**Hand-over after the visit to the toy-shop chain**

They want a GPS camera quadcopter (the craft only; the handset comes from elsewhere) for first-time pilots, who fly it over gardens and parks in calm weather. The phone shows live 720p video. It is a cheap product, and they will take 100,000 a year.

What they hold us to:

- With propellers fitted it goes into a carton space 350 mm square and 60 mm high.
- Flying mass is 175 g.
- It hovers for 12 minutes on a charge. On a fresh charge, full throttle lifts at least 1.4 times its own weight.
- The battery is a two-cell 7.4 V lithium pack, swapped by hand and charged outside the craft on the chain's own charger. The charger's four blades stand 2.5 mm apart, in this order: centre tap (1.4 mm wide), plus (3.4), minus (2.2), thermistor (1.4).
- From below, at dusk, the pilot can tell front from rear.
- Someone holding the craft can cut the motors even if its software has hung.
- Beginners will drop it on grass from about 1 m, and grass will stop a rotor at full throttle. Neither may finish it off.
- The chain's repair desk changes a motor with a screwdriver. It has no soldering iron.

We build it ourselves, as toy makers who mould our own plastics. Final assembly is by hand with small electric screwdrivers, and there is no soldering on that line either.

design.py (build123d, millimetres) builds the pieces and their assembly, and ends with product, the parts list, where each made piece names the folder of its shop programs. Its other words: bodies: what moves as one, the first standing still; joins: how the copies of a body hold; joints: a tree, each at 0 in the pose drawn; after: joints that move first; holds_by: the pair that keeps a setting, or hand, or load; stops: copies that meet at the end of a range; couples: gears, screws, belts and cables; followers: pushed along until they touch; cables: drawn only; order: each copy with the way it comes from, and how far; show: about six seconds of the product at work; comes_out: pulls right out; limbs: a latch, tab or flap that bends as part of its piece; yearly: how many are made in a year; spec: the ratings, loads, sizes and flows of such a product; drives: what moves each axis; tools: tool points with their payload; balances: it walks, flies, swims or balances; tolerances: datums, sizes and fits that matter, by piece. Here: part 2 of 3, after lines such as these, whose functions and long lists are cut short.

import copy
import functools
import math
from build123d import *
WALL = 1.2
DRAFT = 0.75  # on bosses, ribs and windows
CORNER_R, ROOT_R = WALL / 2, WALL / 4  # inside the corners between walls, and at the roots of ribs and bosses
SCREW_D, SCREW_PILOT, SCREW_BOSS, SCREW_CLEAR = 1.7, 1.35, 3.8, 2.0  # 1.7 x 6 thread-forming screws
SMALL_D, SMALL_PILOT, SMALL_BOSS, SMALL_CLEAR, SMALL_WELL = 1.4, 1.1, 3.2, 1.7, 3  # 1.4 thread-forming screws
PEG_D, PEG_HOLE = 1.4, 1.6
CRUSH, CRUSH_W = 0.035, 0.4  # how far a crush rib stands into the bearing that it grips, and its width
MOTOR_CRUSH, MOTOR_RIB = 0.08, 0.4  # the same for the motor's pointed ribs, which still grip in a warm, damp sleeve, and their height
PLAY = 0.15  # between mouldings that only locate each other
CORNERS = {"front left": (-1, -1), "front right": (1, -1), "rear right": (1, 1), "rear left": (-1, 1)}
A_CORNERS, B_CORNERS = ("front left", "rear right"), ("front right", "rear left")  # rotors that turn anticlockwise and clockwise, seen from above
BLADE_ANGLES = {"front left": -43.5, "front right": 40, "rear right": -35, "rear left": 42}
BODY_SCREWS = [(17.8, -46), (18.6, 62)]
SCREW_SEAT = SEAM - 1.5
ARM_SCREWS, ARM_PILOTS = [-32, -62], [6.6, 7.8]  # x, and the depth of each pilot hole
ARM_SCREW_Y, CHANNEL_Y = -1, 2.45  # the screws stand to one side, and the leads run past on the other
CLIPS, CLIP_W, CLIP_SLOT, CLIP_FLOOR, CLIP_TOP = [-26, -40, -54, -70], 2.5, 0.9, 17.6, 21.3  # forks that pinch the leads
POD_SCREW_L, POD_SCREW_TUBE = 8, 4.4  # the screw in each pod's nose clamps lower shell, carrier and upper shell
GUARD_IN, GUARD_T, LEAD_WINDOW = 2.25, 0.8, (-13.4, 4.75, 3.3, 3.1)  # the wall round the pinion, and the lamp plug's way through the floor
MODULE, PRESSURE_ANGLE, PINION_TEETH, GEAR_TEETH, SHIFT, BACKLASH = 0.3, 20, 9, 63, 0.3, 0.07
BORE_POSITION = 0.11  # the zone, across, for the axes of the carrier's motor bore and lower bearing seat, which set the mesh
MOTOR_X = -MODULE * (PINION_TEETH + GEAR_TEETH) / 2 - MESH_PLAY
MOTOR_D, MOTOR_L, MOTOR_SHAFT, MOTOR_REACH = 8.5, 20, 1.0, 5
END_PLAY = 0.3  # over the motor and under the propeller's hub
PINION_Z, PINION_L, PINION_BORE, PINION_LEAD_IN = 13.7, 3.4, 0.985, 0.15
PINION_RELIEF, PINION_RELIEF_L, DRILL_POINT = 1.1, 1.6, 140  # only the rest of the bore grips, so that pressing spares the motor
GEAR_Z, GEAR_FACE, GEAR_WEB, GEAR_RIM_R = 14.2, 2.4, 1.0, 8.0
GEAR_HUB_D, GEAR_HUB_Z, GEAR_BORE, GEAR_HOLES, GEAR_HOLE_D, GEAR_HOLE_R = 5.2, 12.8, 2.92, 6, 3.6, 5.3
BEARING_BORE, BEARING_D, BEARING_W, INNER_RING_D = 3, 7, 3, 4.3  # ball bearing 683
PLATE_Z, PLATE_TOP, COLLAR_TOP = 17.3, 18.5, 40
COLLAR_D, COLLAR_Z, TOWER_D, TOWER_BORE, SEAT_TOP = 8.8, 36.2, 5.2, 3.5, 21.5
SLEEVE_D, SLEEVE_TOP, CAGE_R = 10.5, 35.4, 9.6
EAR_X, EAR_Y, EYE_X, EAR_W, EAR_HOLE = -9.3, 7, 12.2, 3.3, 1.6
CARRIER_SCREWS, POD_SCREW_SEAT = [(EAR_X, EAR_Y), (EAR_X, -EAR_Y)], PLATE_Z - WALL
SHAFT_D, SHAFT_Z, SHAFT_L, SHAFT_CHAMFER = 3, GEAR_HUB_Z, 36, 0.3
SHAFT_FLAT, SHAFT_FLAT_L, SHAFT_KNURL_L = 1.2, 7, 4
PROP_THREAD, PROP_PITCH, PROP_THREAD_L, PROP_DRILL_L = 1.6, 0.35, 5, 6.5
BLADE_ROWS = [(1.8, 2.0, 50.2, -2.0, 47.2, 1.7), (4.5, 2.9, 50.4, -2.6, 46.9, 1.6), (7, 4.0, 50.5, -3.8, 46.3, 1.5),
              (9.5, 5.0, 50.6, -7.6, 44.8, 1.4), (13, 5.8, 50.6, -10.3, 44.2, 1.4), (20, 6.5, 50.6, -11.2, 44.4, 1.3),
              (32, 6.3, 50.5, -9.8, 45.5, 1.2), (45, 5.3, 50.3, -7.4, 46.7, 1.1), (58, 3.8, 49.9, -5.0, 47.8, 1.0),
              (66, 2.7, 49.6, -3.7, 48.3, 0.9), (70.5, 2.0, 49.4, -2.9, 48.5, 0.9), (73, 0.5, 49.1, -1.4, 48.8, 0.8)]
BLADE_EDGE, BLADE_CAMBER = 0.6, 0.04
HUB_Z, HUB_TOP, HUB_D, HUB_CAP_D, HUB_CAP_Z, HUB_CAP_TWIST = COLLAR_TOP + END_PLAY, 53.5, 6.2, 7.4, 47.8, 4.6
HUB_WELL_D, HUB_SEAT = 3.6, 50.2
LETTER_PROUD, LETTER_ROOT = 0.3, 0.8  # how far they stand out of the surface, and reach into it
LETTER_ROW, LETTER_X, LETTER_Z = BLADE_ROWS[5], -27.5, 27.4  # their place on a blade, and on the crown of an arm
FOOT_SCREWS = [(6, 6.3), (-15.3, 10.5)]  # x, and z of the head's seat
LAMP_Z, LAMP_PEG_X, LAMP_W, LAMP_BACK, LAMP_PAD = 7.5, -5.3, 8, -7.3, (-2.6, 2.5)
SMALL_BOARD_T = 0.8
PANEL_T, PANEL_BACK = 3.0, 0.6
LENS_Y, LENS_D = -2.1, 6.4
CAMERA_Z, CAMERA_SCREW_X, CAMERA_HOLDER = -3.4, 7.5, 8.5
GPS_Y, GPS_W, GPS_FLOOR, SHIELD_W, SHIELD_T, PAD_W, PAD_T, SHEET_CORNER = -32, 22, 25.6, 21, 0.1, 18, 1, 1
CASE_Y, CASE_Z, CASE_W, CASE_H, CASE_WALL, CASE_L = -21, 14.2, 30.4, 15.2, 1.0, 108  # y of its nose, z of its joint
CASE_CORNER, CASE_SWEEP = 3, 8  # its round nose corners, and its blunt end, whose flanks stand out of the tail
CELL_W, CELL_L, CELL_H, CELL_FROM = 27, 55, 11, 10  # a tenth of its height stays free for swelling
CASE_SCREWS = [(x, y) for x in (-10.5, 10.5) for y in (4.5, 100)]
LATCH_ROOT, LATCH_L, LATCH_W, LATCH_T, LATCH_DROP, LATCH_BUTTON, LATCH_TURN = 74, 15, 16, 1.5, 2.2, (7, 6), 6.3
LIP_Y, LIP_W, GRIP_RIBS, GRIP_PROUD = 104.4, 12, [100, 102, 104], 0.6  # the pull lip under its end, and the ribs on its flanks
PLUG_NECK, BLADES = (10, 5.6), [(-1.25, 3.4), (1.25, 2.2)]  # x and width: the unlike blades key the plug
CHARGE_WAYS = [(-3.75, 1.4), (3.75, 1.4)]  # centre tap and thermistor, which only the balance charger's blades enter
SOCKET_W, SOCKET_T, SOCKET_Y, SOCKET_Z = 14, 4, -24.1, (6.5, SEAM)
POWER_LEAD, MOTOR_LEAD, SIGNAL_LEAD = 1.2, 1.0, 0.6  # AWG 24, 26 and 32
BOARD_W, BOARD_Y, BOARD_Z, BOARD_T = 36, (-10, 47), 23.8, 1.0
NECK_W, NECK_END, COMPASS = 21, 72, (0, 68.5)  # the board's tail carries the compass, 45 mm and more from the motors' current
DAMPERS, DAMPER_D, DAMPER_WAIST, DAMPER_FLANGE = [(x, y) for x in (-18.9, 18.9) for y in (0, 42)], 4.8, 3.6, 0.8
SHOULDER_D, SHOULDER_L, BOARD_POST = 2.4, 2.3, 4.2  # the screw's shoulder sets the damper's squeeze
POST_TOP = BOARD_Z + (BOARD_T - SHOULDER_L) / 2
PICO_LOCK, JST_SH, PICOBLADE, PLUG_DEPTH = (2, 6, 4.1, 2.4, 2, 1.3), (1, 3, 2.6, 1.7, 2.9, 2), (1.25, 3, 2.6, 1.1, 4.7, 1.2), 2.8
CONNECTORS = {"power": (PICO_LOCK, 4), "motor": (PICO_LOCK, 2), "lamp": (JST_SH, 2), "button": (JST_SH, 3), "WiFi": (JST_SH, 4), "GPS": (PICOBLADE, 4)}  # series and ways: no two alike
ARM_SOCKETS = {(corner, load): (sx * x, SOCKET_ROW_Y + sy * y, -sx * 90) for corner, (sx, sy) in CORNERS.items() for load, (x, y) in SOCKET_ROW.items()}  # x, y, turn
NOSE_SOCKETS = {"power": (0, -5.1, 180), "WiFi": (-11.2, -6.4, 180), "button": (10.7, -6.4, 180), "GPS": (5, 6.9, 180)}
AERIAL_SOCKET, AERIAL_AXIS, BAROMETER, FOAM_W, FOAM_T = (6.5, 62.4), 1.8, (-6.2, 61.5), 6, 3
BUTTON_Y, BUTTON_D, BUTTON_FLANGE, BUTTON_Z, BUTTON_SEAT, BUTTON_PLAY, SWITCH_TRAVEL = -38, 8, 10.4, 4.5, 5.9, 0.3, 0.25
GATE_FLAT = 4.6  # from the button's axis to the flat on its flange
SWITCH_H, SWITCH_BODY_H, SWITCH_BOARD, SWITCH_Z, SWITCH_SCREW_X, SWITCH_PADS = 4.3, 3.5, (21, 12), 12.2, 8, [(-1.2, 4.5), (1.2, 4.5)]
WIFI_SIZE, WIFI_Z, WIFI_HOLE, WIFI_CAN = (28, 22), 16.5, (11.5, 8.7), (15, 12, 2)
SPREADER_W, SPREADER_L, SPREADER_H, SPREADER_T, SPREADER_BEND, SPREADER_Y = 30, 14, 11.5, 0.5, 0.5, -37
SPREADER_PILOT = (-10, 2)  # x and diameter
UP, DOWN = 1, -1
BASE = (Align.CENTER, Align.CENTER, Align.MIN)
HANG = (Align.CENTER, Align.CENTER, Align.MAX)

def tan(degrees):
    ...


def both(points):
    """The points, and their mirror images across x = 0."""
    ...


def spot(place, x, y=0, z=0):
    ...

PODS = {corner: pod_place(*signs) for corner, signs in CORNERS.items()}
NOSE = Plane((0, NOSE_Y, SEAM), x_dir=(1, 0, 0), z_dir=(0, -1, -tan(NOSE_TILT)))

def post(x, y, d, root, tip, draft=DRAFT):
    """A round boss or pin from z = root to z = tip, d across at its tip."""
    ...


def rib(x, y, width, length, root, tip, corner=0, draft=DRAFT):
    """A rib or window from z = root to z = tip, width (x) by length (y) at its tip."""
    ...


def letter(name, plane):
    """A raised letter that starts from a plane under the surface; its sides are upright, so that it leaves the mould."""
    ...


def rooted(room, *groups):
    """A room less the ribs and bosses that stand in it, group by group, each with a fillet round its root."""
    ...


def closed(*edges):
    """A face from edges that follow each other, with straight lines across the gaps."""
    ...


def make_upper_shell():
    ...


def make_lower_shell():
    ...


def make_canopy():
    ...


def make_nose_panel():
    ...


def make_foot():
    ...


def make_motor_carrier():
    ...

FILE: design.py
def carrier_bores():
    """What is cored from above, and what from below. Crush ribs in the seats grip bearings 683 and an 8.5 mm motor can."""
    seat, relief, middle = BEARING_D / 2 + 0.02, BEARING_D / 2 - 0.8, (PLATE_Z + COLLAR_TOP) / 2
    bores = []
    for end, way in ((COLLAR_TOP, -1), (PLATE_Z, 1)):
        steps = [(0, 0), (seat + 0.25, 0), (seat, 0.25), (seat, BEARING_W), (relief, BEARING_W), (relief - 0.1, BEARING_W + END_PLAY), (TOWER_BORE / 2 + 0.1, BEARING_W + 0.6)]
        with BuildPart() as part:
            with BuildSketch(Plane.XZ):
                Polygon(*[(r, end + way * depth) for r, depth in steps], (TOWER_BORE / 2, middle), (0, middle), align=None)
            revolve(axis=Axis.Z)
            with Locations((0, 0, end + way * (BEARING_W + 0.5) / 2)):
                with PolarLocations(BEARING_D / 2 - CRUSH + 0.5, 6, start_angle=30):
                    Box(1, CRUSH_W, BEARING_W - 0.5, mode=Mode.SUBTRACT)
            if way < 0:
                with BuildSketch(Plane.XZ):
                    radius = MOTOR_D / 2
                    steps = [(0, PLATE_TOP), (radius + 0.02, PLATE_TOP), (radius + 0.17, SLEEVE_TOP - 0.4), (radius + 0.35, SLEEVE_TOP), (0, SLEEVE_TOP)]
                    Polygon(*[(MOTOR_X + r, z) for r, z in steps], align=None)
                revolve(axis=Axis((MOTOR_X, 0, 0), (0, 0, 1)))
                with BuildSketch(Plane.XY.offset(PLATE_TOP)):
                    with Locations((MOTOR_X, 0)):
                        with PolarLocations(radius - MOTOR_CRUSH, 3):
                            Polygon((0, 0), (MOTOR_RIB, -MOTOR_RIB), (MOTOR_RIB, MOTOR_RIB), align=None)
                extrude(amount=SLEEVE_TOP - PLATE_TOP - 3, mode=Mode.SUBTRACT)
            else:
                for x, y, d in [(MOTOR_X, 0, 4.4), (EYE_X, 0, EAR_HOLE)] + [(x, y, EAR_HOLE) for x, y in CARRIER_SCREWS]:
                    with Locations((x, y, PLATE_Z)):
                        Cylinder(d / 2, PLATE_TOP - PLATE_Z, align=BASE)
        bores.append(part.part)
    return bores


def tip_radius(teeth, shift):
    return MODULE * (teeth / 2 + 1 + shift)


def gear_outline(teeth, shift, backlash):
    """Involute teeth, one of them on +x."""
    pressure = math.radians(PRESSURE_ANGLE)
    pitch, tip = MODULE * teeth / 2, tip_radius(teeth, shift)
    base, root = pitch * math.cos(pressure), tip - 2.25 * MODULE
    involute = lambda angle: math.tan(angle) - angle
    half = lambda r: (MODULE * (math.pi / 2 + 2 * shift * math.tan(pressure)) - backlash) / (2 * pitch) + involute(pressure) - involute(math.acos(min(base / r, 1)))
    at = lambda r, angle: Vector(r * math.cos(angle), r * math.sin(angle))
    radii = [max(base, root) + (tip - max(base, root)) * k / 2 for k in range(3)]
    edges = []
    for tooth in range(teeth):
        middle, step = 2 * math.pi * tooth / teeth, 2 * math.pi / teeth
        edges += [Edge.make_three_point_arc(*[at(r, middle - half(r)) for r in radii]), Edge.make_three_point_arc(*[at(r, middle + half(r)) for r in radii[::-1]]),
                  Edge.make_line(at(root, middle + half(root)), at(root, middle + step - half(root)))]
    return closed(*edges)


def make_main_gear():
    with BuildPart() as gear:
        extrude(Pos(0, 0, GEAR_Z) * gear_outline(GEAR_TEETH, -SHIFT, BACKLASH), amount=GEAR_FACE, dir=(0, 0, 1))
        for z in (GEAR_Z, GEAR_Z + (GEAR_FACE + GEAR_WEB) / 2):
            with Locations((0, 0, z)):
                Cylinder(GEAR_RIM_R, (GEAR_FACE - GEAR_WEB) / 2, align=BASE, mode=Mode.SUBTRACT)
        with Locations((0, 0, GEAR_HUB_Z)):
            Cylinder(GEAR_HUB_D / 2, GEAR_Z + GEAR_FACE - GEAR_HUB_Z, align=BASE)
        web = [face for face in gear.faces().filter_by(Plane.XY) if GEAR_Z + 0.1 < face.center().Z < GEAR_Z + GEAR_FACE - 0.1]
        fillet([edge for face in web for edge in face.edges()], GEAR_WEB / 4)
        with Locations((0, 0, GEAR_Z + GEAR_FACE)):  # the nose bears on the bearing's inner ring only
            Cone(GEAR_HUB_D / 2, INNER_RING_D / 2, PLATE_Z - GEAR_Z - GEAR_FACE, align=BASE)
        with Locations((0, 0, PLATE_Z)):
            CounterSinkHole(GEAR_BORE / 2, GEAR_BORE / 2 + 0.2, counter_sink_angle=60)
            with PolarLocations(GEAR_HOLE_R, GEAR_HOLES):
                Hole(GEAR_HOLE_D / 2)
    return gear.part


def make_pinion():
    with BuildPart() as pinion:
        extrude(gear_outline(PINION_TEETH, SHIFT, 0), amount=PINION_L, dir=(0, 0, 1))
        with Locations((0, 0, PINION_L)):
            CounterSinkHole(PINION_BORE / 2, PINION_BORE / 2 + PINION_LEAD_IN, counter_sink_angle=90)
            Hole(PINION_RELIEF / 2, PINION_RELIEF_L)
        with Locations((0, 0, PINION_L - PINION_RELIEF_L)):
            CounterSinkHole(PINION_BORE / 2, PINION_RELIEF / 2, counter_sink_angle=DRILL_POINT)
    return pinion.part


def make_rotor_shaft():
    with BuildPart() as shaft:
        Cylinder(SHAFT_D / 2, SHAFT_L, align=BASE)
        chamfer(shaft.edges().filter_by(GeomType.CIRCLE), SHAFT_CHAMFER)
        with Locations((0, SHAFT_FLAT + 1, SHAFT_L)):  # the flat that drives the propeller
            Box(SHAFT_D, 2, SHAFT_FLAT_L, align=HANG, mode=Mode.SUBTRACT)
        with Locations((0, 0, SHAFT_L)):
            Cylinder(PROP_THREAD / 2, PROP_THREAD_L, align=HANG, mode=Mode.SUBTRACT)
            Cylinder((PROP_THREAD - PROP_PITCH) / 2, PROP_DRILL_L, align=HANG, mode=Mode.SUBTRACT)
    return shaft.part


def blade_stations(count=37):
    """The blade's rows at even steps along its outline, on curves that never overshoot them."""
    steps = [math.dist(a[:5], b[:5]) for a, b in zip(BLADE_ROWS, BLADE_ROWS[1:])]
    rates = [[(v - u) / step for u, v in zip(a, b)] for a, b, step in zip(BLADE_ROWS, BLADE_ROWS[1:], steps)]
    slopes = [rates[0], *([2 * p * q / (p + q) if p * q > 0 else 0 for p, q in zip(a, b)] for a, b in zip(rates, rates[1:])), rates[-1]]
    stations = []
    for i in range(count):
        run, k = i * sum(steps) / (count - 1), 0
        while k < len(steps) - 1 and run > steps[k]:
            run, k = run - steps[k], k + 1
        t, h = run / steps[k], steps[k]
        stations.append([(1 + 2 * t) * (1 - t) ** 2 * a + t * (1 - t) ** 2 * h * p + t * t * (3 - 2 * t) * b + t * t * (t - 1) * h * q
                         for a, b, p, q in zip(BLADE_ROWS[k], BLADE_ROWS[k + 1], slopes[k], slopes[k + 1])])
    return stations


def camber_line(row, rise=0, edge=0):
    """Three points across a blade, from the leading edge to the trailing edge."""
    r, lead_y, lead_z, trail_y, trail_z, _ = row
    crown = BLADE_CAMBER * (lead_y - trail_y) + rise
    return [Vector(r, lead_y, lead_z + edge), Vector(r, (lead_y + trail_y) / 2, (lead_z + trail_z) / 2 + crown), Vector(r, trail_y, trail_z + edge)]


def blade_section(row):
    back, face = [camber_line(row, side * row[5] / 2, side * BLADE_EDGE / 2) for side in (1, -1)]
    curve = lambda a, b, c: Edge.make_bezier(a, b * 2 - (a + c) / 2, c)
    return closed(curve(*back), curve(*face[::-1]))


def hub_bores():
    """The screw's well from above, and the shaft's flatted bore from below."""
    shaft_top = SHAFT_Z + SHAFT_L
    with BuildPart() as well:
        add(post(0, 0, HUB_WELL_D, HUB_TOP + 1, HUB_SEAT))
        with Locations((0, 0, shaft_top)):
            Cylinder(PROP_THREAD / 2 + 0.1, HUB_SEAT - shaft_top, align=BASE)
    with BuildPart() as bore:
        with Locations((0, 0, HUB_Z)):
            Cone(SHAFT_D / 2 + 0.09, SHAFT_D / 2, shaft_top - HUB_Z, align=BASE)
            Cone(SHAFT_D / 2 + 0.3, SHAFT_D / 2, 0.5, align=BASE)
        add(rib(0, SHAFT_FLAT + 1.07, SHAFT_D + 1, 2, shaft_top, shaft_top - SHAFT_FLAT_L + 0.5, draft=0.55), mode=Mode.SUBTRACT)
    return well.part, bore.part


@functools.cache
def propeller_body():
    """Hub and blades of the anticlockwise propeller."""
    stem, cap = HUB_D / 2, HUB_CAP_D / 2
    with BuildPart() as body:
        with BuildSketch(Plane.XZ):
            with BuildLine():
                side = Polyline((0, HUB_TOP), (0, HUB_Z + 4), (cap + 0.07, HUB_Z + 4), (cap, HUB_SEAT + 0.4))
                dome = TangentArc(side @ 1, (HUB_WELL_D / 2 + 0.6, HUB_TOP), tangent=side % 1)
                Line(dome @ 1, side @ 0)
            make_face()
        revolve(axis=Axis.Z)
        for end in (-1, 1):  # the cap's edge follows the roots of the blades
            with BuildSketch(Plane.YZ.offset(4 * end)):
                Polygon((-4, 0), (4, 0), (4, HUB_CAP_Z + end * HUB_CAP_TWIST), (-4, HUB_CAP_Z - end * HUB_CAP_TWIST), align=None)
        loft(ruled=True, mode=Mode.SUBTRACT)
        with BuildSketch(Plane.XZ):
            Polygon((0, HUB_Z), (INNER_RING_D / 2, HUB_Z), (stem - 0.1, HUB_Z + 0.4), (stem + 0.05, HUB_SEAT + 1), (0, HUB_SEAT + 1), align=None)
        revolve(axis=Axis.Z)
        blade = Solid.make_loft([blade_section(row).outer_wire() for row in blade_stations()])
        add([blade, copy.deepcopy(blade).rotate(Axis.Z, 180)])
    return body.part


def blade_letters(name, side):
    """The propeller's letter on both blades, which keeps it in balance; side is 1 for the anticlockwise hand and -1 for the other."""
    lead, middle, trail = camber_line(LETTER_ROW, LETTER_ROW[5] / 2)
    chord = lead - trail
    first = letter(name, Plane((side * middle.X, middle.Y, middle.Z - LETTER_ROOT), x_dir=(1, 0, 0), z_dir=(0, -chord.Z, chord.Y)))
    return [first, copy.deepcopy(first).rotate(Axis.Z, 180)]


def bare_propeller():
    """The anticlockwise propeller without its letters."""
    with BuildPart() as propeller:
        add(propeller_body())
        add(hub_bores(), mode=Mode.SUBTRACT)
    return propeller.part


def make_propeller_a():
    """Turns anticlockwise, seen from above."""
    with BuildPart() as propeller:
        add(bare_propeller())
        add(blade_letters("A", 1))
    return propeller.part


def make_propeller_b():
    """Turns clockwise."""
    with BuildPart() as propeller:
        mirror(bare_propeller(), about=Plane.YZ)
        add(blade_letters("B", -1))
    return propeller.part


def case_body(inset, way):
    """Half of the battery case, from its joint at z = 0 and its nose at y = 0."""
    half = CASE_W / 2 - inset
    point = CASE_L - inset / math.cos(math.radians(CASE_SWEEP))
    corner = point - half * tan(CASE_SWEEP)
    with BuildPart() as body:
        with BuildSketch() as plan:
            Polygon((-half, inset), (half, inset), (half, corner), (0, point), (-half, corner), align=None)
            fillet(plan.vertices().group_by(Axis.Y)[0], CASE_CORNER - inset)
        extrude(amount=way * (CASE_H / 2 - inset), taper=DRAFT)
        fillet(body.edges().group_by(Axis.Z)[-1 if way == UP else 0], 1.5 - inset)
    return body.solid()


def case_skin(way):
    """The half's outside, with the ribs that finger and thumb pinch, and the tray's catch and pull lip."""
    with BuildPart() as skin:
        add(case_body(0, way))
        if way == DOWN:
            add(rib(0, LIP_Y, LIP_W, WALL, 0.5 - CASE_H / 2, -CASE_H / 2 - LATCH_DROP))
            fillet(skin.edges(Select.NEW), ROOT_R)
            add(latch_button())
        add([rib(x, y, 2 * GRIP_PROUD, CASE_WALL, 0, way * (CASE_H / 2 - 2)) for x, y in both([(CASE_W / 2, y) for y in GRIP_RIBS])])
    return skin.part


def case_room(way):
    """The half's inside, with the tray's screw bosses, its latch's arm, which is thicker than the floor, and the rib that stiffens the arm's root."""
    room, floor = case_body(CASE_WALL, way), way * CASE_H / 2
    if way == UP:
        return room
    arm = rib(0, LATCH_ROOT + LATCH_L / 2 - 0.2, LATCH_W + 1, LATCH_L + 1.4, floor, floor + LATCH_T)
    return rooted(room - arm, [rib(0, LATCH_ROOT - 0.8, CASE_W, CASE_WALL, floor, floor + 4)], [post(x, y, SMALL_BOSS, floor, 0) for x, y in CASE_SCREWS])


def case_features(way):
    """Cell stops and the lid's bosses, the screws' holes and the plug's notch, and the vents and slits, all."""
    floor = way * CASE_H / 2
    fittings = [rib(side * 11, y, 7, 1, floor, way * 2) for side in (1, -1) for y in (CELL_FROM - 1.1, CELL_FROM + CELL_L + 1.1)]
    holes = [rib(0, -18, PLUG_NECK[0] + 2 * PLAY, 40, -way, way * (PLUG_NECK[1] / 2 + PLAY))]
    if way == UP:
        fittings += [post(x, y, SMALL_BOSS + 1.6, floor, 0) for x, y in CASE_SCREWS] + latch_stop()
        openings = [cut for x, y in CASE_SCREWS for cut in (post(x, y, 3, floor + 1, 1.2), post(x, y, SMALL_CLEAR, 2, 0, 0))]
        openings += [rib(0, CELL_FROM + 8 + 13 * k, 18, 1.5, floor + 1, floor - CASE_WALL - 0.2, 0.5) for k in range(4)]
    else:
        holes += [post(x, y, SMALL_PILOT, 1, floor + 1.5, 0) for x, y in CASE_SCREWS]
        cut = (floor - 3, floor + LATCH_T + 0.2)
        openings = [rib(side * (LATCH_W + 1) / 2, LATCH_ROOT + (LATCH_L + 1) / 2, 1, LATCH_L + 1, *cut) for side in (1, -1)]
        openings.append(rib(0, LATCH_ROOT + LATCH_L + 0.55, LATCH_W + 1, 1, *cut))
    return fittings, holes, openings


def latch_stop():
    """A cross of ribs that hangs from the lid and ends the latch's stroke."""
    reach = LATCH_L - 0.5
    tip, y = LATCH_T - CASE_H / 2 + reach * tan(LATCH_TURN), LATCH_ROOT + reach
    return [rib(0, y - WALL / 2, 7, WALL, CASE_H / 2 - 0.5, tip, draft=0.6), rib(0, y - 1, WALL, 5, CASE_H / 2 - 0.5, tip + 0.5, draft=0.6)]


def latch_button():
    """The catch under the latch: a ramp toward the nose and a square face toward the tail."""
    floor, end = -CASE_H / 2, LATCH_ROOT + LATCH_L - 0.1
    with BuildPart() as button:
        with BuildSketch(Plane.YZ):
            Polygon((end - LATCH_BUTTON[1], floor), (end - 2, floor - LATCH_DROP), (end - 0.03, floor - LATCH_DROP), (end, floor), align=None)
        extrude(amount=LATCH_BUTTON[0] / 2, both=True)
    return button.solid()


def case_half(way):
    fittings, holes, openings = case_features(way)
    with BuildPart() as case:
        add(case_skin(way))
        add(case_room(way).cut(*fittings), mode=Mode.SUBTRACT)
        add([*holes, *openings], mode=Mode.SUBTRACT)
        if way == UP:
            add(latch_stop())
    return case.part


def make_battery_lid():
    return case_half(UP)


def make_battery_tray():
    return case_half(DOWN)


def make_power_button():
    """A cup with a flange and a stem for the switch."""
    seat, top, radius = BUTTON_SEAT - BUTTON_Z, SWITCH_Z - SWITCH_H - BUTTON_PLAY - BUTTON_Z, BUTTON_D / 2
    with BuildPart() as button:
        with BuildSketch(Plane.XZ):
            Polygon((0, 0), (radius - 0.3, 0), (radius, 0.3), (radius, seat), (BUTTON_FLANGE / 2, seat), (BUTTON_FLANGE / 2, seat + 1), (radius - 1, seat + 1),
                    (radius - 1.1, WALL), (1.1, WALL), (1, top), (0, top), align=None)
        revolve(axis=Axis.Z)
        split(bisect_by=Plane.YZ.offset(GATE_FLAT), keep=Keep.BOTTOM)  # the flat keeps the gate's stub off the guide
    return button.part


def make_damper():
    """A grommet whose waist sits in the flight board."""
    with BuildPart() as damper:
        Cylinder(DAMPER_WAIST / 2, BOARD_T, align=BASE)
        with Locations((0, 0, -DAMPER_FLANGE), (0, 0, BOARD_T)):
            Cylinder(DAMPER_D / 2, DAMPER_FLANGE, align=BASE)
        Hole(SHOULDER_D / 2)
    return damper.part


def flight_board_outline():
    with BuildSketch() as outline:
        with Locations((0, sum(BOARD_Y) / 2)):
            RectangleRounded(BOARD_W, BOARD_Y[1] - BOARD_Y[0], 1)
        with Locations((0, (BOARD_Y[0] + NECK_END) / 2 + 1)):
            RectangleRounded(NECK_W, NECK_END - BOARD_Y[0] - 2, 1)
        fillet([v for v in outline.vertices() if abs(abs(v.X) - NECK_W / 2) < 0.01 and abs(v.Y - BOARD_Y[1]) < 0.01], 1)
        with Locations(*[(0, y) for x, y in DAMPERS if x > 0]):
            SlotCenterToCenter(2 * abs(DAMPERS[0][0]), DAMPER_D + 1.2)
        fillet([v for v in outline.vertices() if abs(abs(v.X) - BOARD_W / 2) < 0.01 and BOARD_Y[0] + 2 < v.Y < BOARD_Y[1] - 2], 0.8)
    return outline.sketch


def make_flight_board():
    with BuildPart() as board:
        extrude(flight_board_outline(), amount=BOARD_T)
        with Locations(*DAMPERS):
            Hole(DAMPER_WAIST / 2)
    return board.part


def switch_board_outline():
    with BuildSketch() as outline:
        RectangleRounded(*SWITCH_BOARD, 1)
    return outline.sketch


def make_switch_board():
    with BuildPart() as board:
        extrude(switch_board_outline(), amount=SMALL_BOARD_T)
        with Locations(*both([(SWITCH_SCREW_X, 0)])):
            Hole(SMALL_CLEAR / 2)
    return board.part


def lamp_board_outline():
    screw = FOOT_SCREWS[0][0]
    with BuildSketch() as outline:
        Polygon((LAMP_BACK, -LAMP_W / 2), (screw - 3, -LAMP_W / 2), (screw + 2.8, -1.8), (screw + 2.8, 1.8), (screw - 3, LAMP_W / 2), (LAMP_BACK, LAMP_W / 2), align=None)
        fillet(outline.vertices(), 1)
    return outline.sketch


def make_lamp_board():
    with BuildPart() as board:
        extrude(lamp_board_outline(), amount=SMALL_BOARD_T)
        with Locations((FOOT_SCREWS[0][0], 0)):
            Hole(SCREW_CLEAR / 2)
        with Locations((LAMP_PEG_X, 0)):
            Hole(PEG_HOLE / 2)
    return board.part


def sheet(width, thickness):
    with BuildPart() as part:
        with BuildSketch():
            RectangleRounded(width, width, SHEET_CORNER)
        extrude(amount=thickness)
    return part.part


def make_shield():
    return sheet(SHIELD_W, SHIELD_T)


def make_foam_pad():
    return sheet(PAD_W, PAD_T)


def make_barometer_foam():
    return sheet(FOAM_W, FOAM_T)


def make_heat_spreader():
    """A saddle of sheet on the WiFi module's can; its wings hang over the belly's vents."""
    with BuildPart() as spreader:
        with BuildSketch(Plane.XZ) as section:
            with Locations((0, SPREADER_T - SPREADER_H)):
                Rectangle(SPREADER_W, SPREADER_H, align=(Align.CENTER, Align.MIN))
                fillet(section.vertices().group_by(Axis.Y)[-1], SPREADER_BEND + SPREADER_T)
                Rectangle(SPREADER_W - 2 * SPREADER_T, SPREADER_H - SPREADER_T, align=(Align.CENTER, Align.MIN), mode=Mode.SUBTRACT)
            fillet([v for v in section.vertices() if abs(v.Y) < 0.01], SPREADER_BEND)
        extrude(amount=SPREADER_L / 2, both=True)
        with Locations((SPREADER_PILOT[0], 0, SPREADER_T)):  # the die's pilot hole
            Hole(SPREADER_PILOT[1] / 2)
    return spreader.part


def make_motor_can():
    with BuildPart() as can:
        Cylinder(MOTOR_D / 2, MOTOR_L, align=BASE)
        fillet(can.edges().group_by(Axis.Z)[0], 0.4)
        Cylinder(1.5, 0.5, align=HANG)  # the front bearing's nose
        with Locations((0, 0, MOTOR_L)):
            Cylinder(MOTOR_D / 2 - 0.5, 0.4, align=HANG, mode=Mode.SUBTRACT)  # the brush cap lies inside the rim
        with Locations((0, 0, -0.5)):
            Cylinder(MOTOR_SHAFT / 2 + 0.03, MOTOR_L - 2.4, align=BASE, mode=Mode.SUBTRACT)
    return can.part


def make_motor_shaft():
    with BuildPart() as shaft:
        with Locations((0, 0, -MOTOR_REACH)):
            Cylinder(MOTOR_SHAFT / 2, MOTOR_REACH + MOTOR_L - 3, align=BASE)
        chamfer(shaft.edges().group_by(Axis.Z)[0], 0.1)
    return shaft.part


def make_bearing_outer():
    with BuildPart() as ring:
        Cylinder(BEARING_D / 2, BEARING_W, align=BASE)
        chamfer(ring.edges().filter_by(GeomType.CIRCLE), 0.1)
        Hole(INNER_RING_D / 2 + 0.05)
        with Locations((0, 0, 0), (0, 0, BEARING_W - 0.3)):
            Cylinder(BEARING_D / 2 - 0.7, 0.3, align=BASE, mode=Mode.SUBTRACT)
    return ring.part


def make_bearing_inner():
    with BuildPart() as ring:
        Cylinder(INNER_RING_D / 2, BEARING_W, align=BASE)
        Hole(BEARING_BORE / 2)
    return ring.part


def pan_screw(d, length, head_d, head_h, point):
    with BuildPart() as screw:
        Cylinder(head_d / 2, head_h, align=BASE)
        fillet(screw.edges().group_by(Axis.Z)[-1], head_h / 2)
        Cylinder(d / 2, length - point, align=HANG)
        with Locations((0, 0, point - length)):
            Cone(max(d / 2 - point / 2, 0.15), d / 2, point, align=HANG)
        with Locations((0, 0, head_h)):
            Box(head_d / 2, 0.35, head_h / 2, align=HANG, mode=Mode.SUBTRACT)
            Box(0.35, head_d / 2, head_h / 2, align=HANG, mode=Mode.SUBTRACT)
    return screw.part


def make_screw():
    return pan_screw(SCREW_D, 6, 3.2, 1.4, 1.4)


def make_small_screw():
    return pan_screw(SMALL_D, 5, 2.7, 1.2, 1.1)


def make_pod_screw():
    return pan_screw(SMALL_D, POD_SCREW_L, 2.7, 1.2, 1.1)


def make_board_screw():
    """Its shoulder bears on the post, at z = 0."""
    with BuildPart() as screw:
        with BuildSketch(Plane.XZ):
            radius, head = SCREW_D / 2, SHOULDER_L + 1
            Polygon((0, -5), (0.15, -5), (radius, -3.6), (radius, 0), (SHOULDER_D / 2, 0), (SHOULDER_D / 2, SHOULDER_L), (2.3, SHOULDER_L), (2.3, head - 0.4),
                    (1.6, head), (0, head), align=None)
        revolve(axis=Axis.Z)
        with Locations((0, 0, head)):
            Box(1.8, 0.35, 0.8, align=HANG, mode=Mode.SUBTRACT)
            Box(0.35, 1.8, 0.8, align=HANG, mode=Mode.SUBTRACT)
    return screw.part


def make_propeller_screw():
    return pan_screw(PROP_THREAD, 5, 3.2, 1.3, 0.2)


def make_cell_pack():
    with BuildPart() as pack:
        Box(CELL_W, CELL_L, CELL_H)
        fillet(pack.edges().filter_by(Axis.Y), 2)
    return pack.part


def make_battery_plug():
    """Its neck sits in the case's nose, with y = 0 at the outside."""
    with BuildPart() as plug:
        with Locations((0, 2.5)):
            Box(PLUG_NECK[0] + 2, 7, PLUG_NECK[1] + 2)
        with Locations((0, CASE_WALL / 2 + 0.02)):
            Box(PLUG_NECK[0] + 3, CASE_WALL + 2 * PLAY, PLUG_NECK[1] + 3, mode=Mode.SUBTRACT)
            Box(PLUG_NECK[0], CASE_WALL + 2 * PLAY, PLUG_NECK[1])
        for x, width in BLADES + CHARGE_WAYS:
            with Locations((x, 1.6)):
                Box(0.5, 5.2, width + 0.2, mode=Mode.SUBTRACT)
    return plug.part


def make_battery_socket():
    with BuildPart() as socket:
        Box(SOCKET_W, SOCKET_T, SOCKET_Z[1] - SOCKET_Z[0], align=BASE)
        for x, width in BLADES:
            with Locations((x, SOCKET_T / 2 + 2.5, CASE_Z - SOCKET_Z[0])):
                Box(0.5, 5, width)
    return socket.part


def board_socket(load):
    """A side-entry header with its solder ears; the mouth faces +y."""
    (pitch, ends, mouth, back, height, _), ways = CONNECTORS[load]
    width = (ways - 1) * pitch + ends
    with BuildPart() as socket:
        with Locations((0, (mouth - back) / 2)):
            Box(width, mouth + back, height, align=BASE)
        with Locations((0, mouth - 1)):
            Box(width + 0.6, 1.6, 0.3, align=BASE)
        with Locations((0, -back - 0.4)):
            with GridLocations(pitch, 1, ways, 1):
                Box(0.3, 1, 0.3, align=BASE)
        with Locations((0, mouth - PLUG_DEPTH / 2, height / 2)):
            Box(width - 1.4, PLUG_DEPTH, height - 0.7, mode=Mode.SUBTRACT)
    return socket.part


def lead_plug(load):
    (pitch, ends, mouth, _, height, stand), ways = CONNECTORS[load]
    width = (ways - 1) * pitch + ends
    with BuildPart() as plug:
        with Locations((0, mouth - PLUG_DEPTH / 2, height / 2)):
            Box(width - 1.4, PLUG_DEPTH, height - 0.66)
        with Locations((0, mouth + stand / 2, height / 2)):
            Box(width - 1, stand, height - 0.2)
    return plug.part


def make_arm_socket():
    return board_socket("motor")


def make_arm_plug():
    return lead_plug("motor")


def make_lamp_socket():
    return board_socket("lamp")


def make_lamp_plug():
    return lead_plug("lamp")


def make_power_socket():
    return board_socket("power")


def make_power_plug():
    return lead_plug("power")


def make_module_socket():
    return board_socket("WiFi")


def make_module_plug():
    return lead_plug("WiFi")


def make_button_socket():
    return board_socket("button")


def make_button_plug():
    return lead_plug("button")


def make_gps_socket():
    """A top-entry header, which is reached through the deck's window."""
    (pitch, ends, front, back, height, _), ways = CONNECTORS["GPS"]
    width = (ways - 1) * pitch + ends
    with BuildPart() as socket:
        with Locations((0, (front - back) / 2)):
            Box(width, front + back, height, align=BASE)
            Box(width + 3.4, 2.2, 0.3, align=BASE)
        with Locations((0, (front - back) / 2, height)):
            Box(width - 1, 2.4, PLUG_DEPTH, align=HANG, mode=Mode.SUBTRACT)
    return socket.part


def make_gps_plug():
    (pitch, ends, front, back, height, stand), ways = CONNECTORS["GPS"]
    width = (ways - 1) * pitch + ends
    with BuildPart() as plug:
        with Locations((0, (front - back) / 2, height)):
            Box(width - 1, 2.44, PLUG_DEPTH, align=HANG)
            Box(width, 3.2, stand, align=BASE)
    return plug.part


def make_aerial_socket():
    """Hirose U.FL."""
    with BuildPart() as socket:
        Box(2.6, 2.6, 0.35, align=BASE)
        Cylinder(1, 1.25, align=BASE)
    return socket.part


def make_aerial_plug():
    with BuildPart() as plug:
        with Locations((0, 0, 0.35)):
            Cylinder(1.4, 2, align=BASE)
            Cylinder(0.98, 0.9, align=BASE, mode=Mode.SUBTRACT)
        with Locations((0, -2, AERIAL_AXIS)):
            Box(1.4, 2, 1.1)  # the crimp of its lead
    return plug.part


def make_gps_module():
    with BuildPart() as module:
        Box(GPS_W - 4, GPS_W - 4, 1.8, align=BASE)  # the receiver's can
        with BuildSketch(Plane.XY.offset(1.8)):
            RectangleRounded(GPS_W, GPS_W, 1)
        extrude(amount=SMALL_BOARD_T)
        with BuildSketch(Plane.XY.offset(1.8 + SMALL_BOARD_T)):
            RectangleRounded(18, 18, 2)  # the ceramic patch
        extrude(amount=4)
    return module.part


def make_wifi_module():
    with BuildPart() as module:
        with BuildSketch():
            RectangleRounded(*WIFI_SIZE, 1)
            with GridLocations(2 * WIFI_HOLE[0], 2 * WIFI_HOLE[1], 2, 2):
                Circle(SMALL_CLEAR / 2, mode=Mode.SUBTRACT)
        extrude(amount=SMALL_BOARD_T)
        with Locations((1.5, 1, SMALL_BOARD_T)):
            Box(*WIFI_CAN, align=BASE)  # the screening can
        with Locations((0, -8.5, SMALL_BOARD_T)):
            Box(13, 3.5, 1.2, align=BASE)  # the ribbon's socket
    return module.part


def make_camera():
    with BuildPart() as camera:
        with BuildSketch(Plane.XY.offset(CAMERA_Z)):
            RectangleRounded(2 * CAMERA_SCREW_X + 5, CAMERA_HOLDER + 1, 1)
            with Locations(*both([(CAMERA_SCREW_X, 0)])):
                Circle(SMALL_CLEAR / 2, mode=Mode.SUBTRACT)
        extrude(amount=-SMALL_BOARD_T)
        with Locations((0, 0, CAMERA_Z)):
            Box(CAMERA_HOLDER, CAMERA_HOLDER, PANEL_BACK - CAMERA_Z - 0.2, align=BASE)
            Cylinder(LENS_D / 2, PANEL_T - CAMERA_Z - 0.2, align=BASE)
        with Locations((0, 0, PANEL_T - 0.2)):
            Cylinder(LENS_D / 2 - 0.7, 1, align=HANG, mode=Mode.SUBTRACT)
    return camera.part


def make_lens():
    with BuildPart() as lens:
        with BuildSketch(Plane.XZ):
            with BuildLine():
                radius = LENS_D / 2 - 0.7
                back = Polyline((radius, PANEL_T - 0.6), (radius, PANEL_T - 1.2), (0, PANEL_T - 1.2), (0, PANEL_T))
                TangentArc(back @ 1, back @ 0, tangent=(1, 0))
            make_face()
        revolve(axis=Axis.Z)
    return lens.part


def make_switch_body():
    with BuildPart() as body:
        Box(6, 6, SWITCH_BODY_H, align=BASE)
        with GridLocations(7.4, 4.5, 2, 2):
            Box(1.6, 0.7, 0.3, align=BASE)
        with Locations((0, 0, SWITCH_BODY_H)):
            Cylinder(1.8, 0.8 + SWITCH_TRAVEL, align=HANG, mode=Mode.SUBTRACT)
    return body.part


def make_switch_plunger():
    with BuildPart() as plunger:
        with Locations((0, 0, SWITCH_H)):
            Cylinder(1.75, SWITCH_H - SWITCH_BODY_H + 0.8, align=HANG)
        chamfer(plunger.edges().group_by(Axis.Z)[-1], 0.15)
    return plunger.part


FLIP = Rot(180, 0, 0)
ROTORS = {corner: Pos(place.position) * Rot(0, 0, BLADE_ANGLES[corner]) for corner, place in PODS.items()}
MOTORS = {corner: place * Pos(MOTOR_X, 0, PLATE_TOP) for corner, place in PODS.items()}
CASE = Pos(0, CASE_Y, CASE_Z)
CAMERA = Location(NOSE) * Pos(0, LENS_Y)
SWITCH = Pos(0, BUTTON_Y, SWITCH_Z + SMALL_BOARD_T) * Rot(0, 180, 0)  # the switch hangs under its board
LAMP = Pos(0, 0, LAMP_Z + SMALL_BOARD_T) * FLIP  # the lamp shines down
BOARD_TOP = BOARD_Z + BOARD_T
SOCKETS = {name: Pos(x, y, BOARD_TOP) * Rot(0, 0, turn) for name, (x, y, turn) in {**ARM_SOCKETS, **NOSE_SOCKETS}.items()}
AERIAL = Pos(*AERIAL_SOCKET, BOARD_TOP)
GPS_Z = GPS_FLOOR + SHIELD_T + PAD_T
CASE_FLOOR = CASE_WALL - CASE_H / 2
CELL_Z = CASE_FLOOR + PAD_T + CELL_H / 2

if __name__ == "__main__":
    pods = list(PODS.values())
    carrier, foot, gear, pinion, shaft = make_motor_carrier(), make_foot(), make_main_gear(), make_pinion(), make_rotor_shaft()
    propeller_a, propeller_b, lamp_board, damper = make_propeller_a(), make_propeller_b(), make_lamp_board(), make_damper()
    can, motor_shaft, outer, inner = make_motor_can(), make_motor_shaft(), make_bearing_outer(), make_bearing_inner()
    screw, small_screw, board_screw, propeller_screw, pad = make_screw(), make_small_screw(), make_board_screw(), make_propeller_screw(), make_foam_pad()
    arm_socket, arm_plug, lamp_socket, lamp_plug, pod_screw = make_arm_socket(), make_arm_plug(), make_lamp_socket(), make_lamp_plug(), make_pod_screw()
    bearing_places = [pod * Pos(0, 0, z) for pod in pods for z in (PLATE_Z, COLLAR_TOP - BEARING_W)]
    assembly = Compound(children=[
        Location() * make_lower_shell(),  # Lower shell-1
        Location() * make_upper_shell(),  # Upper shell-1
        Location() * make_canopy(),  # Canopy-1
        Location(NOSE) * make_nose_panel(),  # Nose panel-1
        *[pod * carrier for pod in pods],  # Motor carrier
        *[pod * foot for pod in pods],  # Foot
        *[MOTORS[corner] * can for corner in A_CORNERS],  # Motor can
        *[MOTORS[corner] * motor_shaft for corner in A_CORNERS],  # Motor shaft
        *[MOTORS[corner] * can for corner in B_CORNERS],  # Reverse motor can
        *[MOTORS[corner] * motor_shaft for corner in B_CORNERS],  # Reverse motor shaft
        *[pod * Pos(MOTOR_X, 0, PINION_Z) * pinion for pod in pods],  # Pinion
        *[pod * gear for pod in pods],  # Main gear
        *[rotor * Pos(0, 0, SHAFT_Z) * shaft for rotor in ROTORS.values()],  # Rotor shaft
        *[place * outer for place in bearing_places],  # Bearing outer ring
        *[place * inner for place in bearing_places],  # Bearing inner ring
        *[ROTORS[corner] * propeller_a for corner in A_CORNERS],  # Propeller A
        *[ROTORS[corner] * propeller_b for corner in B_CORNERS],  # Propeller B
        *[rotor * Pos(0, 0, HUB_SEAT) * propeller_screw for rotor in ROTORS.values()],  # Propeller screw
        *[pod * LAMP * lamp_board for pod in pods[:2]],  # Front lamp board
        *[pod * LAMP * lamp_board for pod in pods[2:]],  # Rear lamp board
        Pos(0, 0, BOARD_Z) * make_flight_board(),  # Flight board-1
        *[Pos(x, y, BOARD_Z) * damper for x, y in DAMPERS],  # Damper
        Pos(*BAROMETER, BOARD_TOP) * make_barometer_foam(),  # Barometer foam-1
        *[SOCKETS[corner, "motor"] * arm_socket for corner in CORNERS],  # Arm socket
        *[SOCKETS[corner, "motor"] * arm_plug for corner in CORNERS],  # Arm plug
        *[SOCKETS[corner, "lamp"] * lamp_socket for corner in CORNERS],  # Lamp socket
        *[SOCKETS[corner, "lamp"] * lamp_plug for corner in CORNERS],  # Lamp plug
        SOCKETS["power"] * make_power_socket(),  # Power socket-1
        SOCKETS["power"] * make_power_plug(),  # Power plug-1
        SOCKETS["WiFi"] * make_module_socket(),  # Module socket-1
        SOCKETS["WiFi"] * make_module_plug(),  # Module plug-1
        SOCKETS["button"] * make_button_socket(),  # Button socket-1
        SOCKETS["button"] * make_button_plug(),  # Button plug-1
        SOCKETS["GPS"] * make_gps_socket(),  # GPS socket-1
        SOCKETS["GPS"] * make_gps_plug(),  # GPS plug-1
        AERIAL * make_aerial_socket(),  # Aerial socket-1
        AERIAL * make_aerial_plug(),  # Aerial plug-1
        Pos(0, GPS_Y, GPS_FLOOR) * make_shield(),  # Shield-1
        Pos(0, GPS_Y, GPS_FLOOR + SHIELD_T) * pad,  # GPS pad-1
        Pos(0, GPS_Y, GPS_Z) * make_gps_module(),  # GPS module-1
        Pos(0, BUTTON_Y, WIFI_Z) * make_wifi_module(),  # WiFi module-1
        Pos(0, SPREADER_Y, WIFI_Z + SMALL_BOARD_T + WIFI_CAN[2]) * make_heat_spreader(),  # Heat spreader-1
        CAMERA * make_camera(),  # Camera-1
        CAMERA * make_lens(),  # Lens-1
        Pos(0, BUTTON_Y, BUTTON_Z) * make_power_button(),  # Power button-1
        SWITCH * make_switch_board(),  # Switch board-1
        SWITCH * Pos(0, 0, SMALL_BOARD_T) * make_switch_body(),  # Switch body-1
        SWITCH * Pos(0, 0, SMALL_BOARD_T) * make_switch_plunger(),  # Switch plunger-1
        Pos(0, SOCKET_Y, SOCKET_Z[0]) * make_battery_socket(),  # Battery socket-1
        CASE * make_battery_tray(),  # Battery tray-1
        CASE * make_battery_lid(),  # Battery lid-1
        *[CASE * Pos(0, CELL_FROM + CELL_L * share, CASE_FLOOR) * pad for share in (0.25, 0.75)],  # Cell pad
        CASE * Pos(0, CELL_FROM + CELL_L / 2, CELL_Z) * make_cell_pack(),  # Cell pack-1
        CASE * make_battery_plug(),  # Battery plug-1
        *[CASE * Pos(x, y, 1.2) * small_screw for x, y in CASE_SCREWS],  # Case screw
        *[pod * Pos(x, y, PLATE_TOP) * small_screw for pod in pods for x, y in CARRIER_SCREWS],  # Carrier screw
        *[Pos(x, y, SWITCH_Z + SMALL_BOARD_T) * small_screw for x, y in both([(SWITCH_SCREW_X, BUTTON_Y)])],  # Switch screw
        *[Pos(side * WIFI_HOLE[0], BUTTON_Y + side * WIFI_HOLE[1], WIFI_Z + SMALL_BOARD_T) * small_screw for side in (1, -1)],  # WiFi screw
        *[CAMERA * Pos(side * CAMERA_SCREW_X, 0, CAMERA_Z - SMALL_BOARD_T) * FLIP * small_screw for side in (1, -1)],  # Camera screw
        *[Pos(x, y, POST_TOP) * board_screw for x, y in DAMPERS],  # Board screw
        *[Pos(x, y, SCREW_SEAT) * FLIP * screw for x, y in both(BODY_SCREWS)],  # Body screw
        *[pod * Pos(x, ARM_SCREW_Y, SCREW_SEAT) * FLIP * screw for pod in pods for x in ARM_SCREWS],  # Arm screw
        *[pod * Pos(EYE_X, 0, POD_SCREW_SEAT) * FLIP * pod_screw for pod in pods],  # Pod screw
        *[pod * Pos(x, 0, seat) * FLIP * screw for pod in pods for x, seat in FOOT_SCREWS],  # Foot screw
    ])


def lead(d, colour, corners, body="airframe"):
    """A cable along straight runs, with each corner rounded."""
    corners = [Vector(corner) for corner in corners]
    ways = [(b - a).normalized() for a, b in zip(corners, corners[1:])]
    points = [(corners[0], ways[0])]
    for corner, before, after in zip(corners[1:], ways, ways[1:]):
        run = max(3.2 * d * tan(before.get_angle(after) / 2), 0.4)
        points += [(corner - before * run, before), (corner + after * run, after)]
    points.append((corners[-1], ways[-1]))
    points = [point for k, point in enumerate(points) if not k or (point[0] - points[k - 1][0]).length > 0.25]
    return {"d": d, "finish": colour + " plastic", "through": [[body, [round(v, 2) for v in at], [round(v, 3) for v in way]] for at, way in points]}


def plug_exit(name, pin, length):
    """A point straight out from a plug, and where the wire of that way leaves it."""
    (pitch, _, mouth, back, height, stand), ways = CONNECTORS[name if name in CONNECTORS else name[1]]
    x = ((ways + 1) / 2 - pin) * pitch
    if name == "GPS":
        return [spot(SOCKETS[name], x, (mouth - back) / 2, height + stand + out) for out in (length, 0)]
    return [spot(SOCKETS[name], x, mouth + stand + out, height / 2) for out in (length, 0)]


def arm_leads(corner):
    """A motor's two leads and a lamp's, stacked in the arm's clips, to their plugs. Way 1 is plus: red on a clockwise motor, white on a reverse one."""
    (sx, sy), pod = CORNERS[corner], PODS[corner]
    leads = []
    for pin, side in ((1, -1), (2, 1)):
        # The motor's lead lies on its brush cap and goes down inside the hood
        z = CLIP_FLOOR + 2 * SIGNAL_LEAD + (2.5 - pin) * MOTOR_LEAD
        route = [(MOTOR_X + 2.5, 1.5 * side, PLATE_TOP + MOTOR_L - 0.1), (MOTOR_X - 1, 1.5 * side, 40.4), (-16.1, 1.5 * side, 40.4), (-17.3, 1.5 * side, 30),
                 (-17.6, 1.2 + 1.2 * side, z), (CLIPS[0] + 2.5, CHANNEL_Y, z), (CLIPS[-1] - 2.5, CHANNEL_Y, z)]
        path, out = [spot(pod, *at) for at in route], plug_exit((corner, "motor"), pin, 3.4 if sy < 0 else 2)
        if sy < 0:  # back along the wall, under the board's ear
            path += [spot(pod, -82, 1.5, z + 1), Vector(sx * 21, -18.5, z + 2.2), Vector(out[0].X, -8, z + 2.2), Vector(out[0].X, out[0].Y - 7, z + 2.2)]
        else:
            path.append(spot(pod, -79, 1.5 - pin * sx * 0.8, 23.5))
        colours = ("red", "blue") if corner in A_CORNERS else ("white", "black")
        leads.append(lead(MOTOR_LEAD, colours[pin - 1], path + out))

        # The lamp's lead comes up through its own window, outside the pinion's guard
        z, (x, y) = CLIP_FLOOR + (pin - 0.5) * SIGNAL_LEAD, (LEAD_WINDOW[0] + 0.2, LEAD_WINDOW[1] - 0.6 + 0.35 * side)
        route = [(LAMP_PAD[0], side * LAMP_PAD[1], LAMP_Z + SMALL_BOARD_T), (LAMP_PAD[0], side * LAMP_PAD[1], 10.7), (-7.3, 1.9 * side, 10.7), (x, y, 10.7),
                 (x, y, 14.6 + 0.3 * side), (-18.3, 3.2, z), (CLIPS[0] + 3.5, CHANNEL_Y, z), (CLIPS[-1] - 2, CHANNEL_Y, z)]
        path, out = [spot(pod, *at) for at in route], plug_exit((corner, "lamp"), pin, 2 if sy < 0 else 1.2)
        if sy < 0:
            path += [spot(pod, -81, 0.5, z + 2), Vector(sx * 20.6, -15, 26.6 + 0.7 * pin), Vector(out[0].X, 1, 26.6 + 0.7 * pin)]
        else:
            path.append(spot(pod, -78, sx * (2 + 0.3 * side), 22.5))
        leads.append(lead(SIGNAL_LEAD, ("green", "yellow")[pin - 1], path + out))
    return leads


def body_leads():
    leads = []
    for pin, colour in enumerate(("red", "red", "black", "black"), 1):  # two leads from each blade
        out = plug_exit("power", pin, 2)
        leads.append(lead(POWER_LEAD, colour, [(out[0].X, SOCKET_Y, SOCKET_Z[1]), (out[0].X, SOCKET_Y, 23.1), (out[0].X, -18, 23.1), *out]))
    for (x, _), d, colour in zip(BLADES + CHARGE_WAYS, (1.6, 1.6, 1, SIGNAL_LEAD), ("red", "black", "white", "yellow")):  # plus, minus, centre tap, thermistor
        leads.append(lead(d, colour, [spot(CASE, x, 6), spot(CASE, x, CELL_FROM)], "battery"))
    for pin, colour in enumerate(("red", "black", "white", "yellow"), 1):  # each of these leads has a bow of slack for its plug's stroke
        out = plug_exit("GPS", pin, 4)
        x = out[0].X - NOSE_SOCKETS["GPS"][0]
        leads.append(lead(SIGNAL_LEAD, colour, [(x, GPS_Y + GPS_W / 2, GPS_Z + 2.2), (x, -9, GPS_Z + 2.2), (x + 2, -3, GPS_Z + 2.2), (x + 2, -3, out[0].Z), *out]))
        out = plug_exit("WiFi", pin, 1)
        x = out[0].X
        leads.append(lead(SIGNAL_LEAD, colour, [(x + 7, -28.6, WIFI_Z + SMALL_BOARD_T), (x + 7, -28.6, 22.9), (x - 4.5, -26, 22.9), (x, -21.5, 22.9), (x, -17, 22.9), *out]))
    for pin, at, colour in zip((3, 1), SWITCH_PADS, ("black", "blue")):
        out, pad = plug_exit("button", pin, 1), spot(SWITCH, *at)
        x, z = out[0].X, pad.Z + 2.2
        leads.append(lead(SIGNAL_LEAD, colour, [pad, (pad.X, pad.Y, z), (x - 3.2, -29.5, z), (x - 1, -25, z), (x + 5.5, -25, z), (x + 5.5, -25, 22.9), (x, -21, 22.9), (x, -17, 22.9), *out]))
    ribbon = [spot(CAMERA, 0, y, CAMERA_Z - SMALL_BOARD_T / 2) for y in (-(CAMERA_HOLDER + 1) / 2, -10)]  # 26 mm long: it is plugged in before the nose slides down, and folds under the module
    fold, front, level = BUTTON_Y - 8, BUTTON_Y - WIFI_SIZE[1] / 2 - 1.6, WIFI_Z + 1.5
    leads.append(lead(0.3, "orange", [*ribbon, (0, fold, ribbon[1].Z), (0, fold, 14.5), (0, front, 14.5), (0, front, level), (0, BUTTON_Y - 10.25, level)]))
    tips = [[spot(PODS[corner], x, ARM_SCREW_Y, z) for x, z in ((-79, 17.3), (-66, 17))] for corner in ("front right", "rear right")]
    leads.append(lead(0.8, "grey", [(8.5, -28.4, WIFI_Z + SMALL_BOARD_T), (8.5, -28.4, 20.8), (20, -27.5, 20.8), *tips[0]]))
    leads.append(lead(0.8, "white", [spot(AERIAL, 0, -3, AERIAL_AXIS), spot(AERIAL, 0, -6, AERIAL_AXIS), (8, 45, 28), (20, 37, 28), (21.5, 29.5, 21), *tips[1]]))
    return leads


def copies(name, *numbers):
    return [f"{name}-{number}" for number in numbers]


def put(names, way, travel):
    return {"put": names, "from": [round(v, 4) for v in way], "travel": travel}


ABOVE, BELOW = (0, 0, 1), (0, 0, -1)
EACH = (1, 2, 3, 4)
BOARD_SOCKETS = copies("Arm socket", *EACH) + copies("Lamp socket", *EACH) + ["Power socket-1", "Module socket-1", "Button socket-1", "GPS socket-1", "Aerial socket-1"]
PROPELLERS = ["Propeller A-1", "Propeller B-1", "Propeller A-2", "Propeller B-2"]
CANS, MOTOR_SHAFTS = ([f"{hand} {part}-{n}" for n in (1, 2) for hand in ("Motor", "Reverse motor")] for part in ("can", "shaft"))
# Two part numbers, by their turn in the pod as seen from above
WINDING = "coreless motor 8.5 x 20, shaft 1, 7.4 V, 1.6 A, 1.12 ohm, 1.5 N mm, 70000 rpm without load"
MOTOR, REVERSE_MOTOR = ({"bought": f"{WINDING}, {turn}"} for turn in ("clockwise with red on plus and blue on minus", "anticlockwise with white on plus and black on minus"))
PLUGS = {"Power": ("Molex Pico-Lock 205338 header", "Molex Pico-Lock 205341 plug", "4 ways, 2.0 pitch, 5.5 A a way", 0.3, 0.2),  # socket, plug, rating, and the grams of each
         "Arm": ("Molex Pico-Lock 205338 header", "Molex Pico-Lock 205341 plug", "2 ways, 2.0 pitch, 6.5 A", 0.18, 0.1),
         "Lamp": ("JST SH SM02B header", "JST SH SHR-02V-S plug", "2 ways, 1.0 pitch, 1 A", 0.06, 0.03),
         "Button": ("JST SH SM03B header", "JST SH SHR-03V-S plug", "3 ways, 1.0 pitch, 1 A", 0.07, 0.04),
         "Module": ("JST SH SM04B header", "JST SH SHR-04V-S plug", "4 ways, 1.0 pitch, 1 A", 0.09, 0.05),
         "GPS": ("Molex PicoBlade 53398 top-entry header", "Molex PicoBlade 51021 plug", "4 ways, 1.25 pitch, 1 A", 0.14, 0.08),
         "Aerial": ("Hirose U.FL socket", "Hirose U.FL plug on a 2.4 GHz wire aerial", "50 ohm", 0.015, 0.03)}
BEARING = {"bought": "BEARING 683"}
TACTILE = {"bought": "tactile switch 6 x 6 x 4.3, surface mount, 3.4 N"}
CAMERA_UNIT = {"bought": "camera module 720p, 110 degree lens, 2.8 V from its ribbon"}
BLACK = "#2b2c2f plastic"


def bearing(number):
    return [f"Bearing outer ring-{number}", f"Bearing inner ring-{number}"]


def drive_steps(n):
    """One drive is built aside and set into its pod. Each bearing is pressed by both its rings and the gear comes after them, so that an anvil always backs the shaft."""
    return [{"group": f"motor {n}", "steps": [{"put": [CANS[n - 1], MOTOR_SHAFTS[n - 1]]}, put([f"Pinion-{n}"], BELOW, 6)]},
            {"group": f"shaft {n}", "steps": [{"put": [f"Rotor shaft-{n}"]}, put(bearing(2 * n - 1), ABOVE, 34)]},
            {"group": f"drive {n}", "steps": [{"put": [f"Motor carrier-{n}"]}, put([f"@shaft {n}"], BELOW, 34), put(bearing(2 * n), ABOVE, 14),
                                              put([f"Main gear-{n}"], BELOW, 6), put([f"@motor {n}"], ABOVE, 28)]},
            put([f"@drive {n}"], ABOVE, 12)]


product = {
    "name": "GPS camera quadcopter",
    "yearly": 100000,
    "balances": True,
    "pieces": {
        "Lower shell": {"folder": "lower_shell", "material": "ABS", "finish": BLACK},
        "Upper shell": {"folder": "upper_shell", "material": "ABS", "finish": BLACK},
        "Canopy": {"folder": "canopy", "material": "ABS", "finish": "#5fbcc8 plastic"},
        "Nose panel": {"folder": "nose_panel", "material": "ABS", "finish": BLACK},
        "Motor carrier": {"folder": "motor_carrier", "material": "PA6-GF30", "finish": "#1f2022 plastic"},
        "Foot": {"folder": "foot", "material": "PC", "finish": "#8a7b72 plastic"},
        "Pinion": {"folder": "pinion", "material": "brass C360", "finish": "brass"},
        "Main gear": {"folder": "main_gear", "material": "acetal (POM)", "finish": "#ece6d2 plastic"},
        "Rotor shaft": {"folder": "rotor_shaft", "material": "stainless steel 304", "finish": "stainless steel",
                        "threads": [{"male": False, "d": PROP_THREAD, "pitch": PROP_PITCH, "from": [0, 0, SHAFT_L], "to": [0, 0, SHAFT_L - PROP_THREAD_L]}]},
        "Propeller A": {"folder": "propeller_a", "material": "PP", "finish": "#47474b plastic"},
        "Propeller B": {"folder": "propeller_b", "material": "PP", "finish": "#47474b plastic"},
        "Battery tray": {"folder": "battery_tray", "material": "ABS", "finish": BLACK},
        "Battery lid": {"folder": "battery_lid", "material": "ABS", "finish": BLACK},
        "Power button": {"folder": "power_button", "material": "ABS", "finish": BLACK},
        "Damper": {"folder": "damper", "material": "silicone", "finish": "grey rubber"},
        "Flight board": {"folder": "flight_board", "material": "FR4", "finish": "green plastic"},
        "Switch board": {"folder": "switch_board", "material": "FR4", "finish": "green plastic"},
        "Front lamp board": {"folder": "front_lamp_board", "material": "FR4", "finish": "white plastic"},
        "Rear lamp board": {"folder": "rear_lamp_board", "material": "FR4", "finish": "white plastic"},
        "Heat spreader": {"folder": "heat_spreader", "material": "aluminium 1050-H14", "finish": "black anodised aluminium"},
        "Shield": {"folder": "shield", "material": "copper", "finish": "copper"},
        **{name: {"folder": "foam_pad", "material": "foam", "finish": "white foam"} for name in ("GPS pad", "Cell pad")},
        "Barometer foam": {"folder": "barometer_foam", "material": "foam", "finish": "black foam"},
        **{f"{hand} can": {**motor, "material": "steel, nickel plated", "finish": "nickel", "grams": 5.5} for hand, motor in (("Motor", MOTOR), ("Reverse motor", REVERSE_MOTOR))},
        **{f"{hand} shaft": {**motor, "material": "stainless steel", "finish": "steel", "grams": 0.14} for hand, motor in (("Motor", MOTOR), ("Reverse motor", REVERSE_MOTOR))},
        "Bearing outer ring": BEARING,
        "Bearing inner ring": BEARING,
        "Cell pack": {"bought": "lithium polymer pack 2S, 7.4 V, 610 mAh, 25 C, with protection board, centre tap and thermistor", "finish": "aluminium", "grams": 30},
        "Battery plug": {"bought": "battery blade receptacle, 4 poles (plus, minus, balance tap, thermistor), keyed, 10 A", "material": "PA6", "finish": "black plastic", "grams": 0.8},
        "Battery socket": {"bought": "battery blade header, 2 poles, keyed, 10 A", "material": "PA6", "finish": "black plastic", "grams": 0.9},
        **{f"{name} socket": {"bought": f"{socket}, {rating}", "material": "PA6", "finish": "ivory plastic", "grams": grams} for name, (socket, _, rating, grams, _) in PLUGS.items()},
        **{f"{name} plug": {"bought": f"{plug}, {rating}", "material": "PA6", "finish": "white plastic", "grams": grams} for name, (_, plug, rating, _, grams) in PLUGS.items()},
        "GPS module": {"bought": "GPS module 22 x 22, 18 mm patch aerial, 3.3 V 45 mA", "finish": "tan plastic", "grams": 8},
        "WiFi module": {"bought": "WiFi video module 28 x 22, 720p, 6 to 9 V 0.2 A", "finish": "blue plastic", "grams": 4},
        "Camera": {**CAMERA_UNIT, "finish": "#18181a plastic", "grams": 1.5},
        "Lens": {**CAMERA_UNIT, "material": "glass", "finish": "#232a44 paint", "grams": 0.05},
        "Switch body": {**TACTILE, "material": "pa6", "finish": "black plastic", "grams": 0.25},
        "Switch plunger": {**TACTILE, "material": "pom", "finish": "grey plastic", "grams": 0.025},
        "Propeller screw": {"bought": "ISO7045 M1.6x5, with a nylon locking patch", "finish": "blackened steel"},
        "Board screw": {"bought": "thread-forming shoulder screw 1.7 x 5, shoulder 2.4 x 2.3, washer head 4.6", "material": "steel", "finish": "zinc steel",
                        "threads": [{"male": True, "d": SCREW_D, "pitch": -0.765, "from": [0, 0, 0], "to": [0, 0, -5]}]},
        **{name + " screw": {"bought": "TAPPING 1.4x5"} for name in ("Case", "Carrier", "Switch", "WiFi", "Camera")},
        "Pod screw": {"bought": "TAPPING 1.4x8"},
        **{name + " screw": {"bought": "TAPPING 1.7x6"} for name in ("Body", "Arm", "Foot")},
    },
    "tolerances": {"Motor carrier": {"datums": [[EAR_X + 2.2, EAR_Y - 2, PLATE_Z], [0, 0, PLATE_Z + BEARING_W / 2], [EAR_X, EAR_Y, (PLATE_Z + PLATE_TOP) / 2]],
                                     "features": [{"at": [MOTOR_X, 0, (PLATE_TOP + SLEEVE_TOP) / 2], "position": BORE_POSITION},
                                                  {"at": [0, 0, PLATE_Z + BEARING_W / 2], "position": BORE_POSITION}]}},
    "bodies": {
        "airframe": ["Lower shell-1"],
        **{f"{corner} rotor": [PROPELLERS[n - 1], f"Propeller screw-{n}", f"Rotor shaft-{n}", f"Main gear-{n}", *copies("Bearing inner ring", 2 * n - 1, 2 * n)]
           for n, corner in enumerate(CORNERS, 1)},
        **{f"{corner} motor": [MOTOR_SHAFTS[n - 1], f"Pinion-{n}"] for n, corner in enumerate(CORNERS, 1)},
        "button": ["Power button-1"],
        "plunger": ["Switch plunger-1"],
        "battery": ["Battery tray-1", "Battery lid-1", "Cell pack-1", "Battery plug-1", *copies("Cell pad", 1, 2), *copies("Case screw", *EACH)],
    },
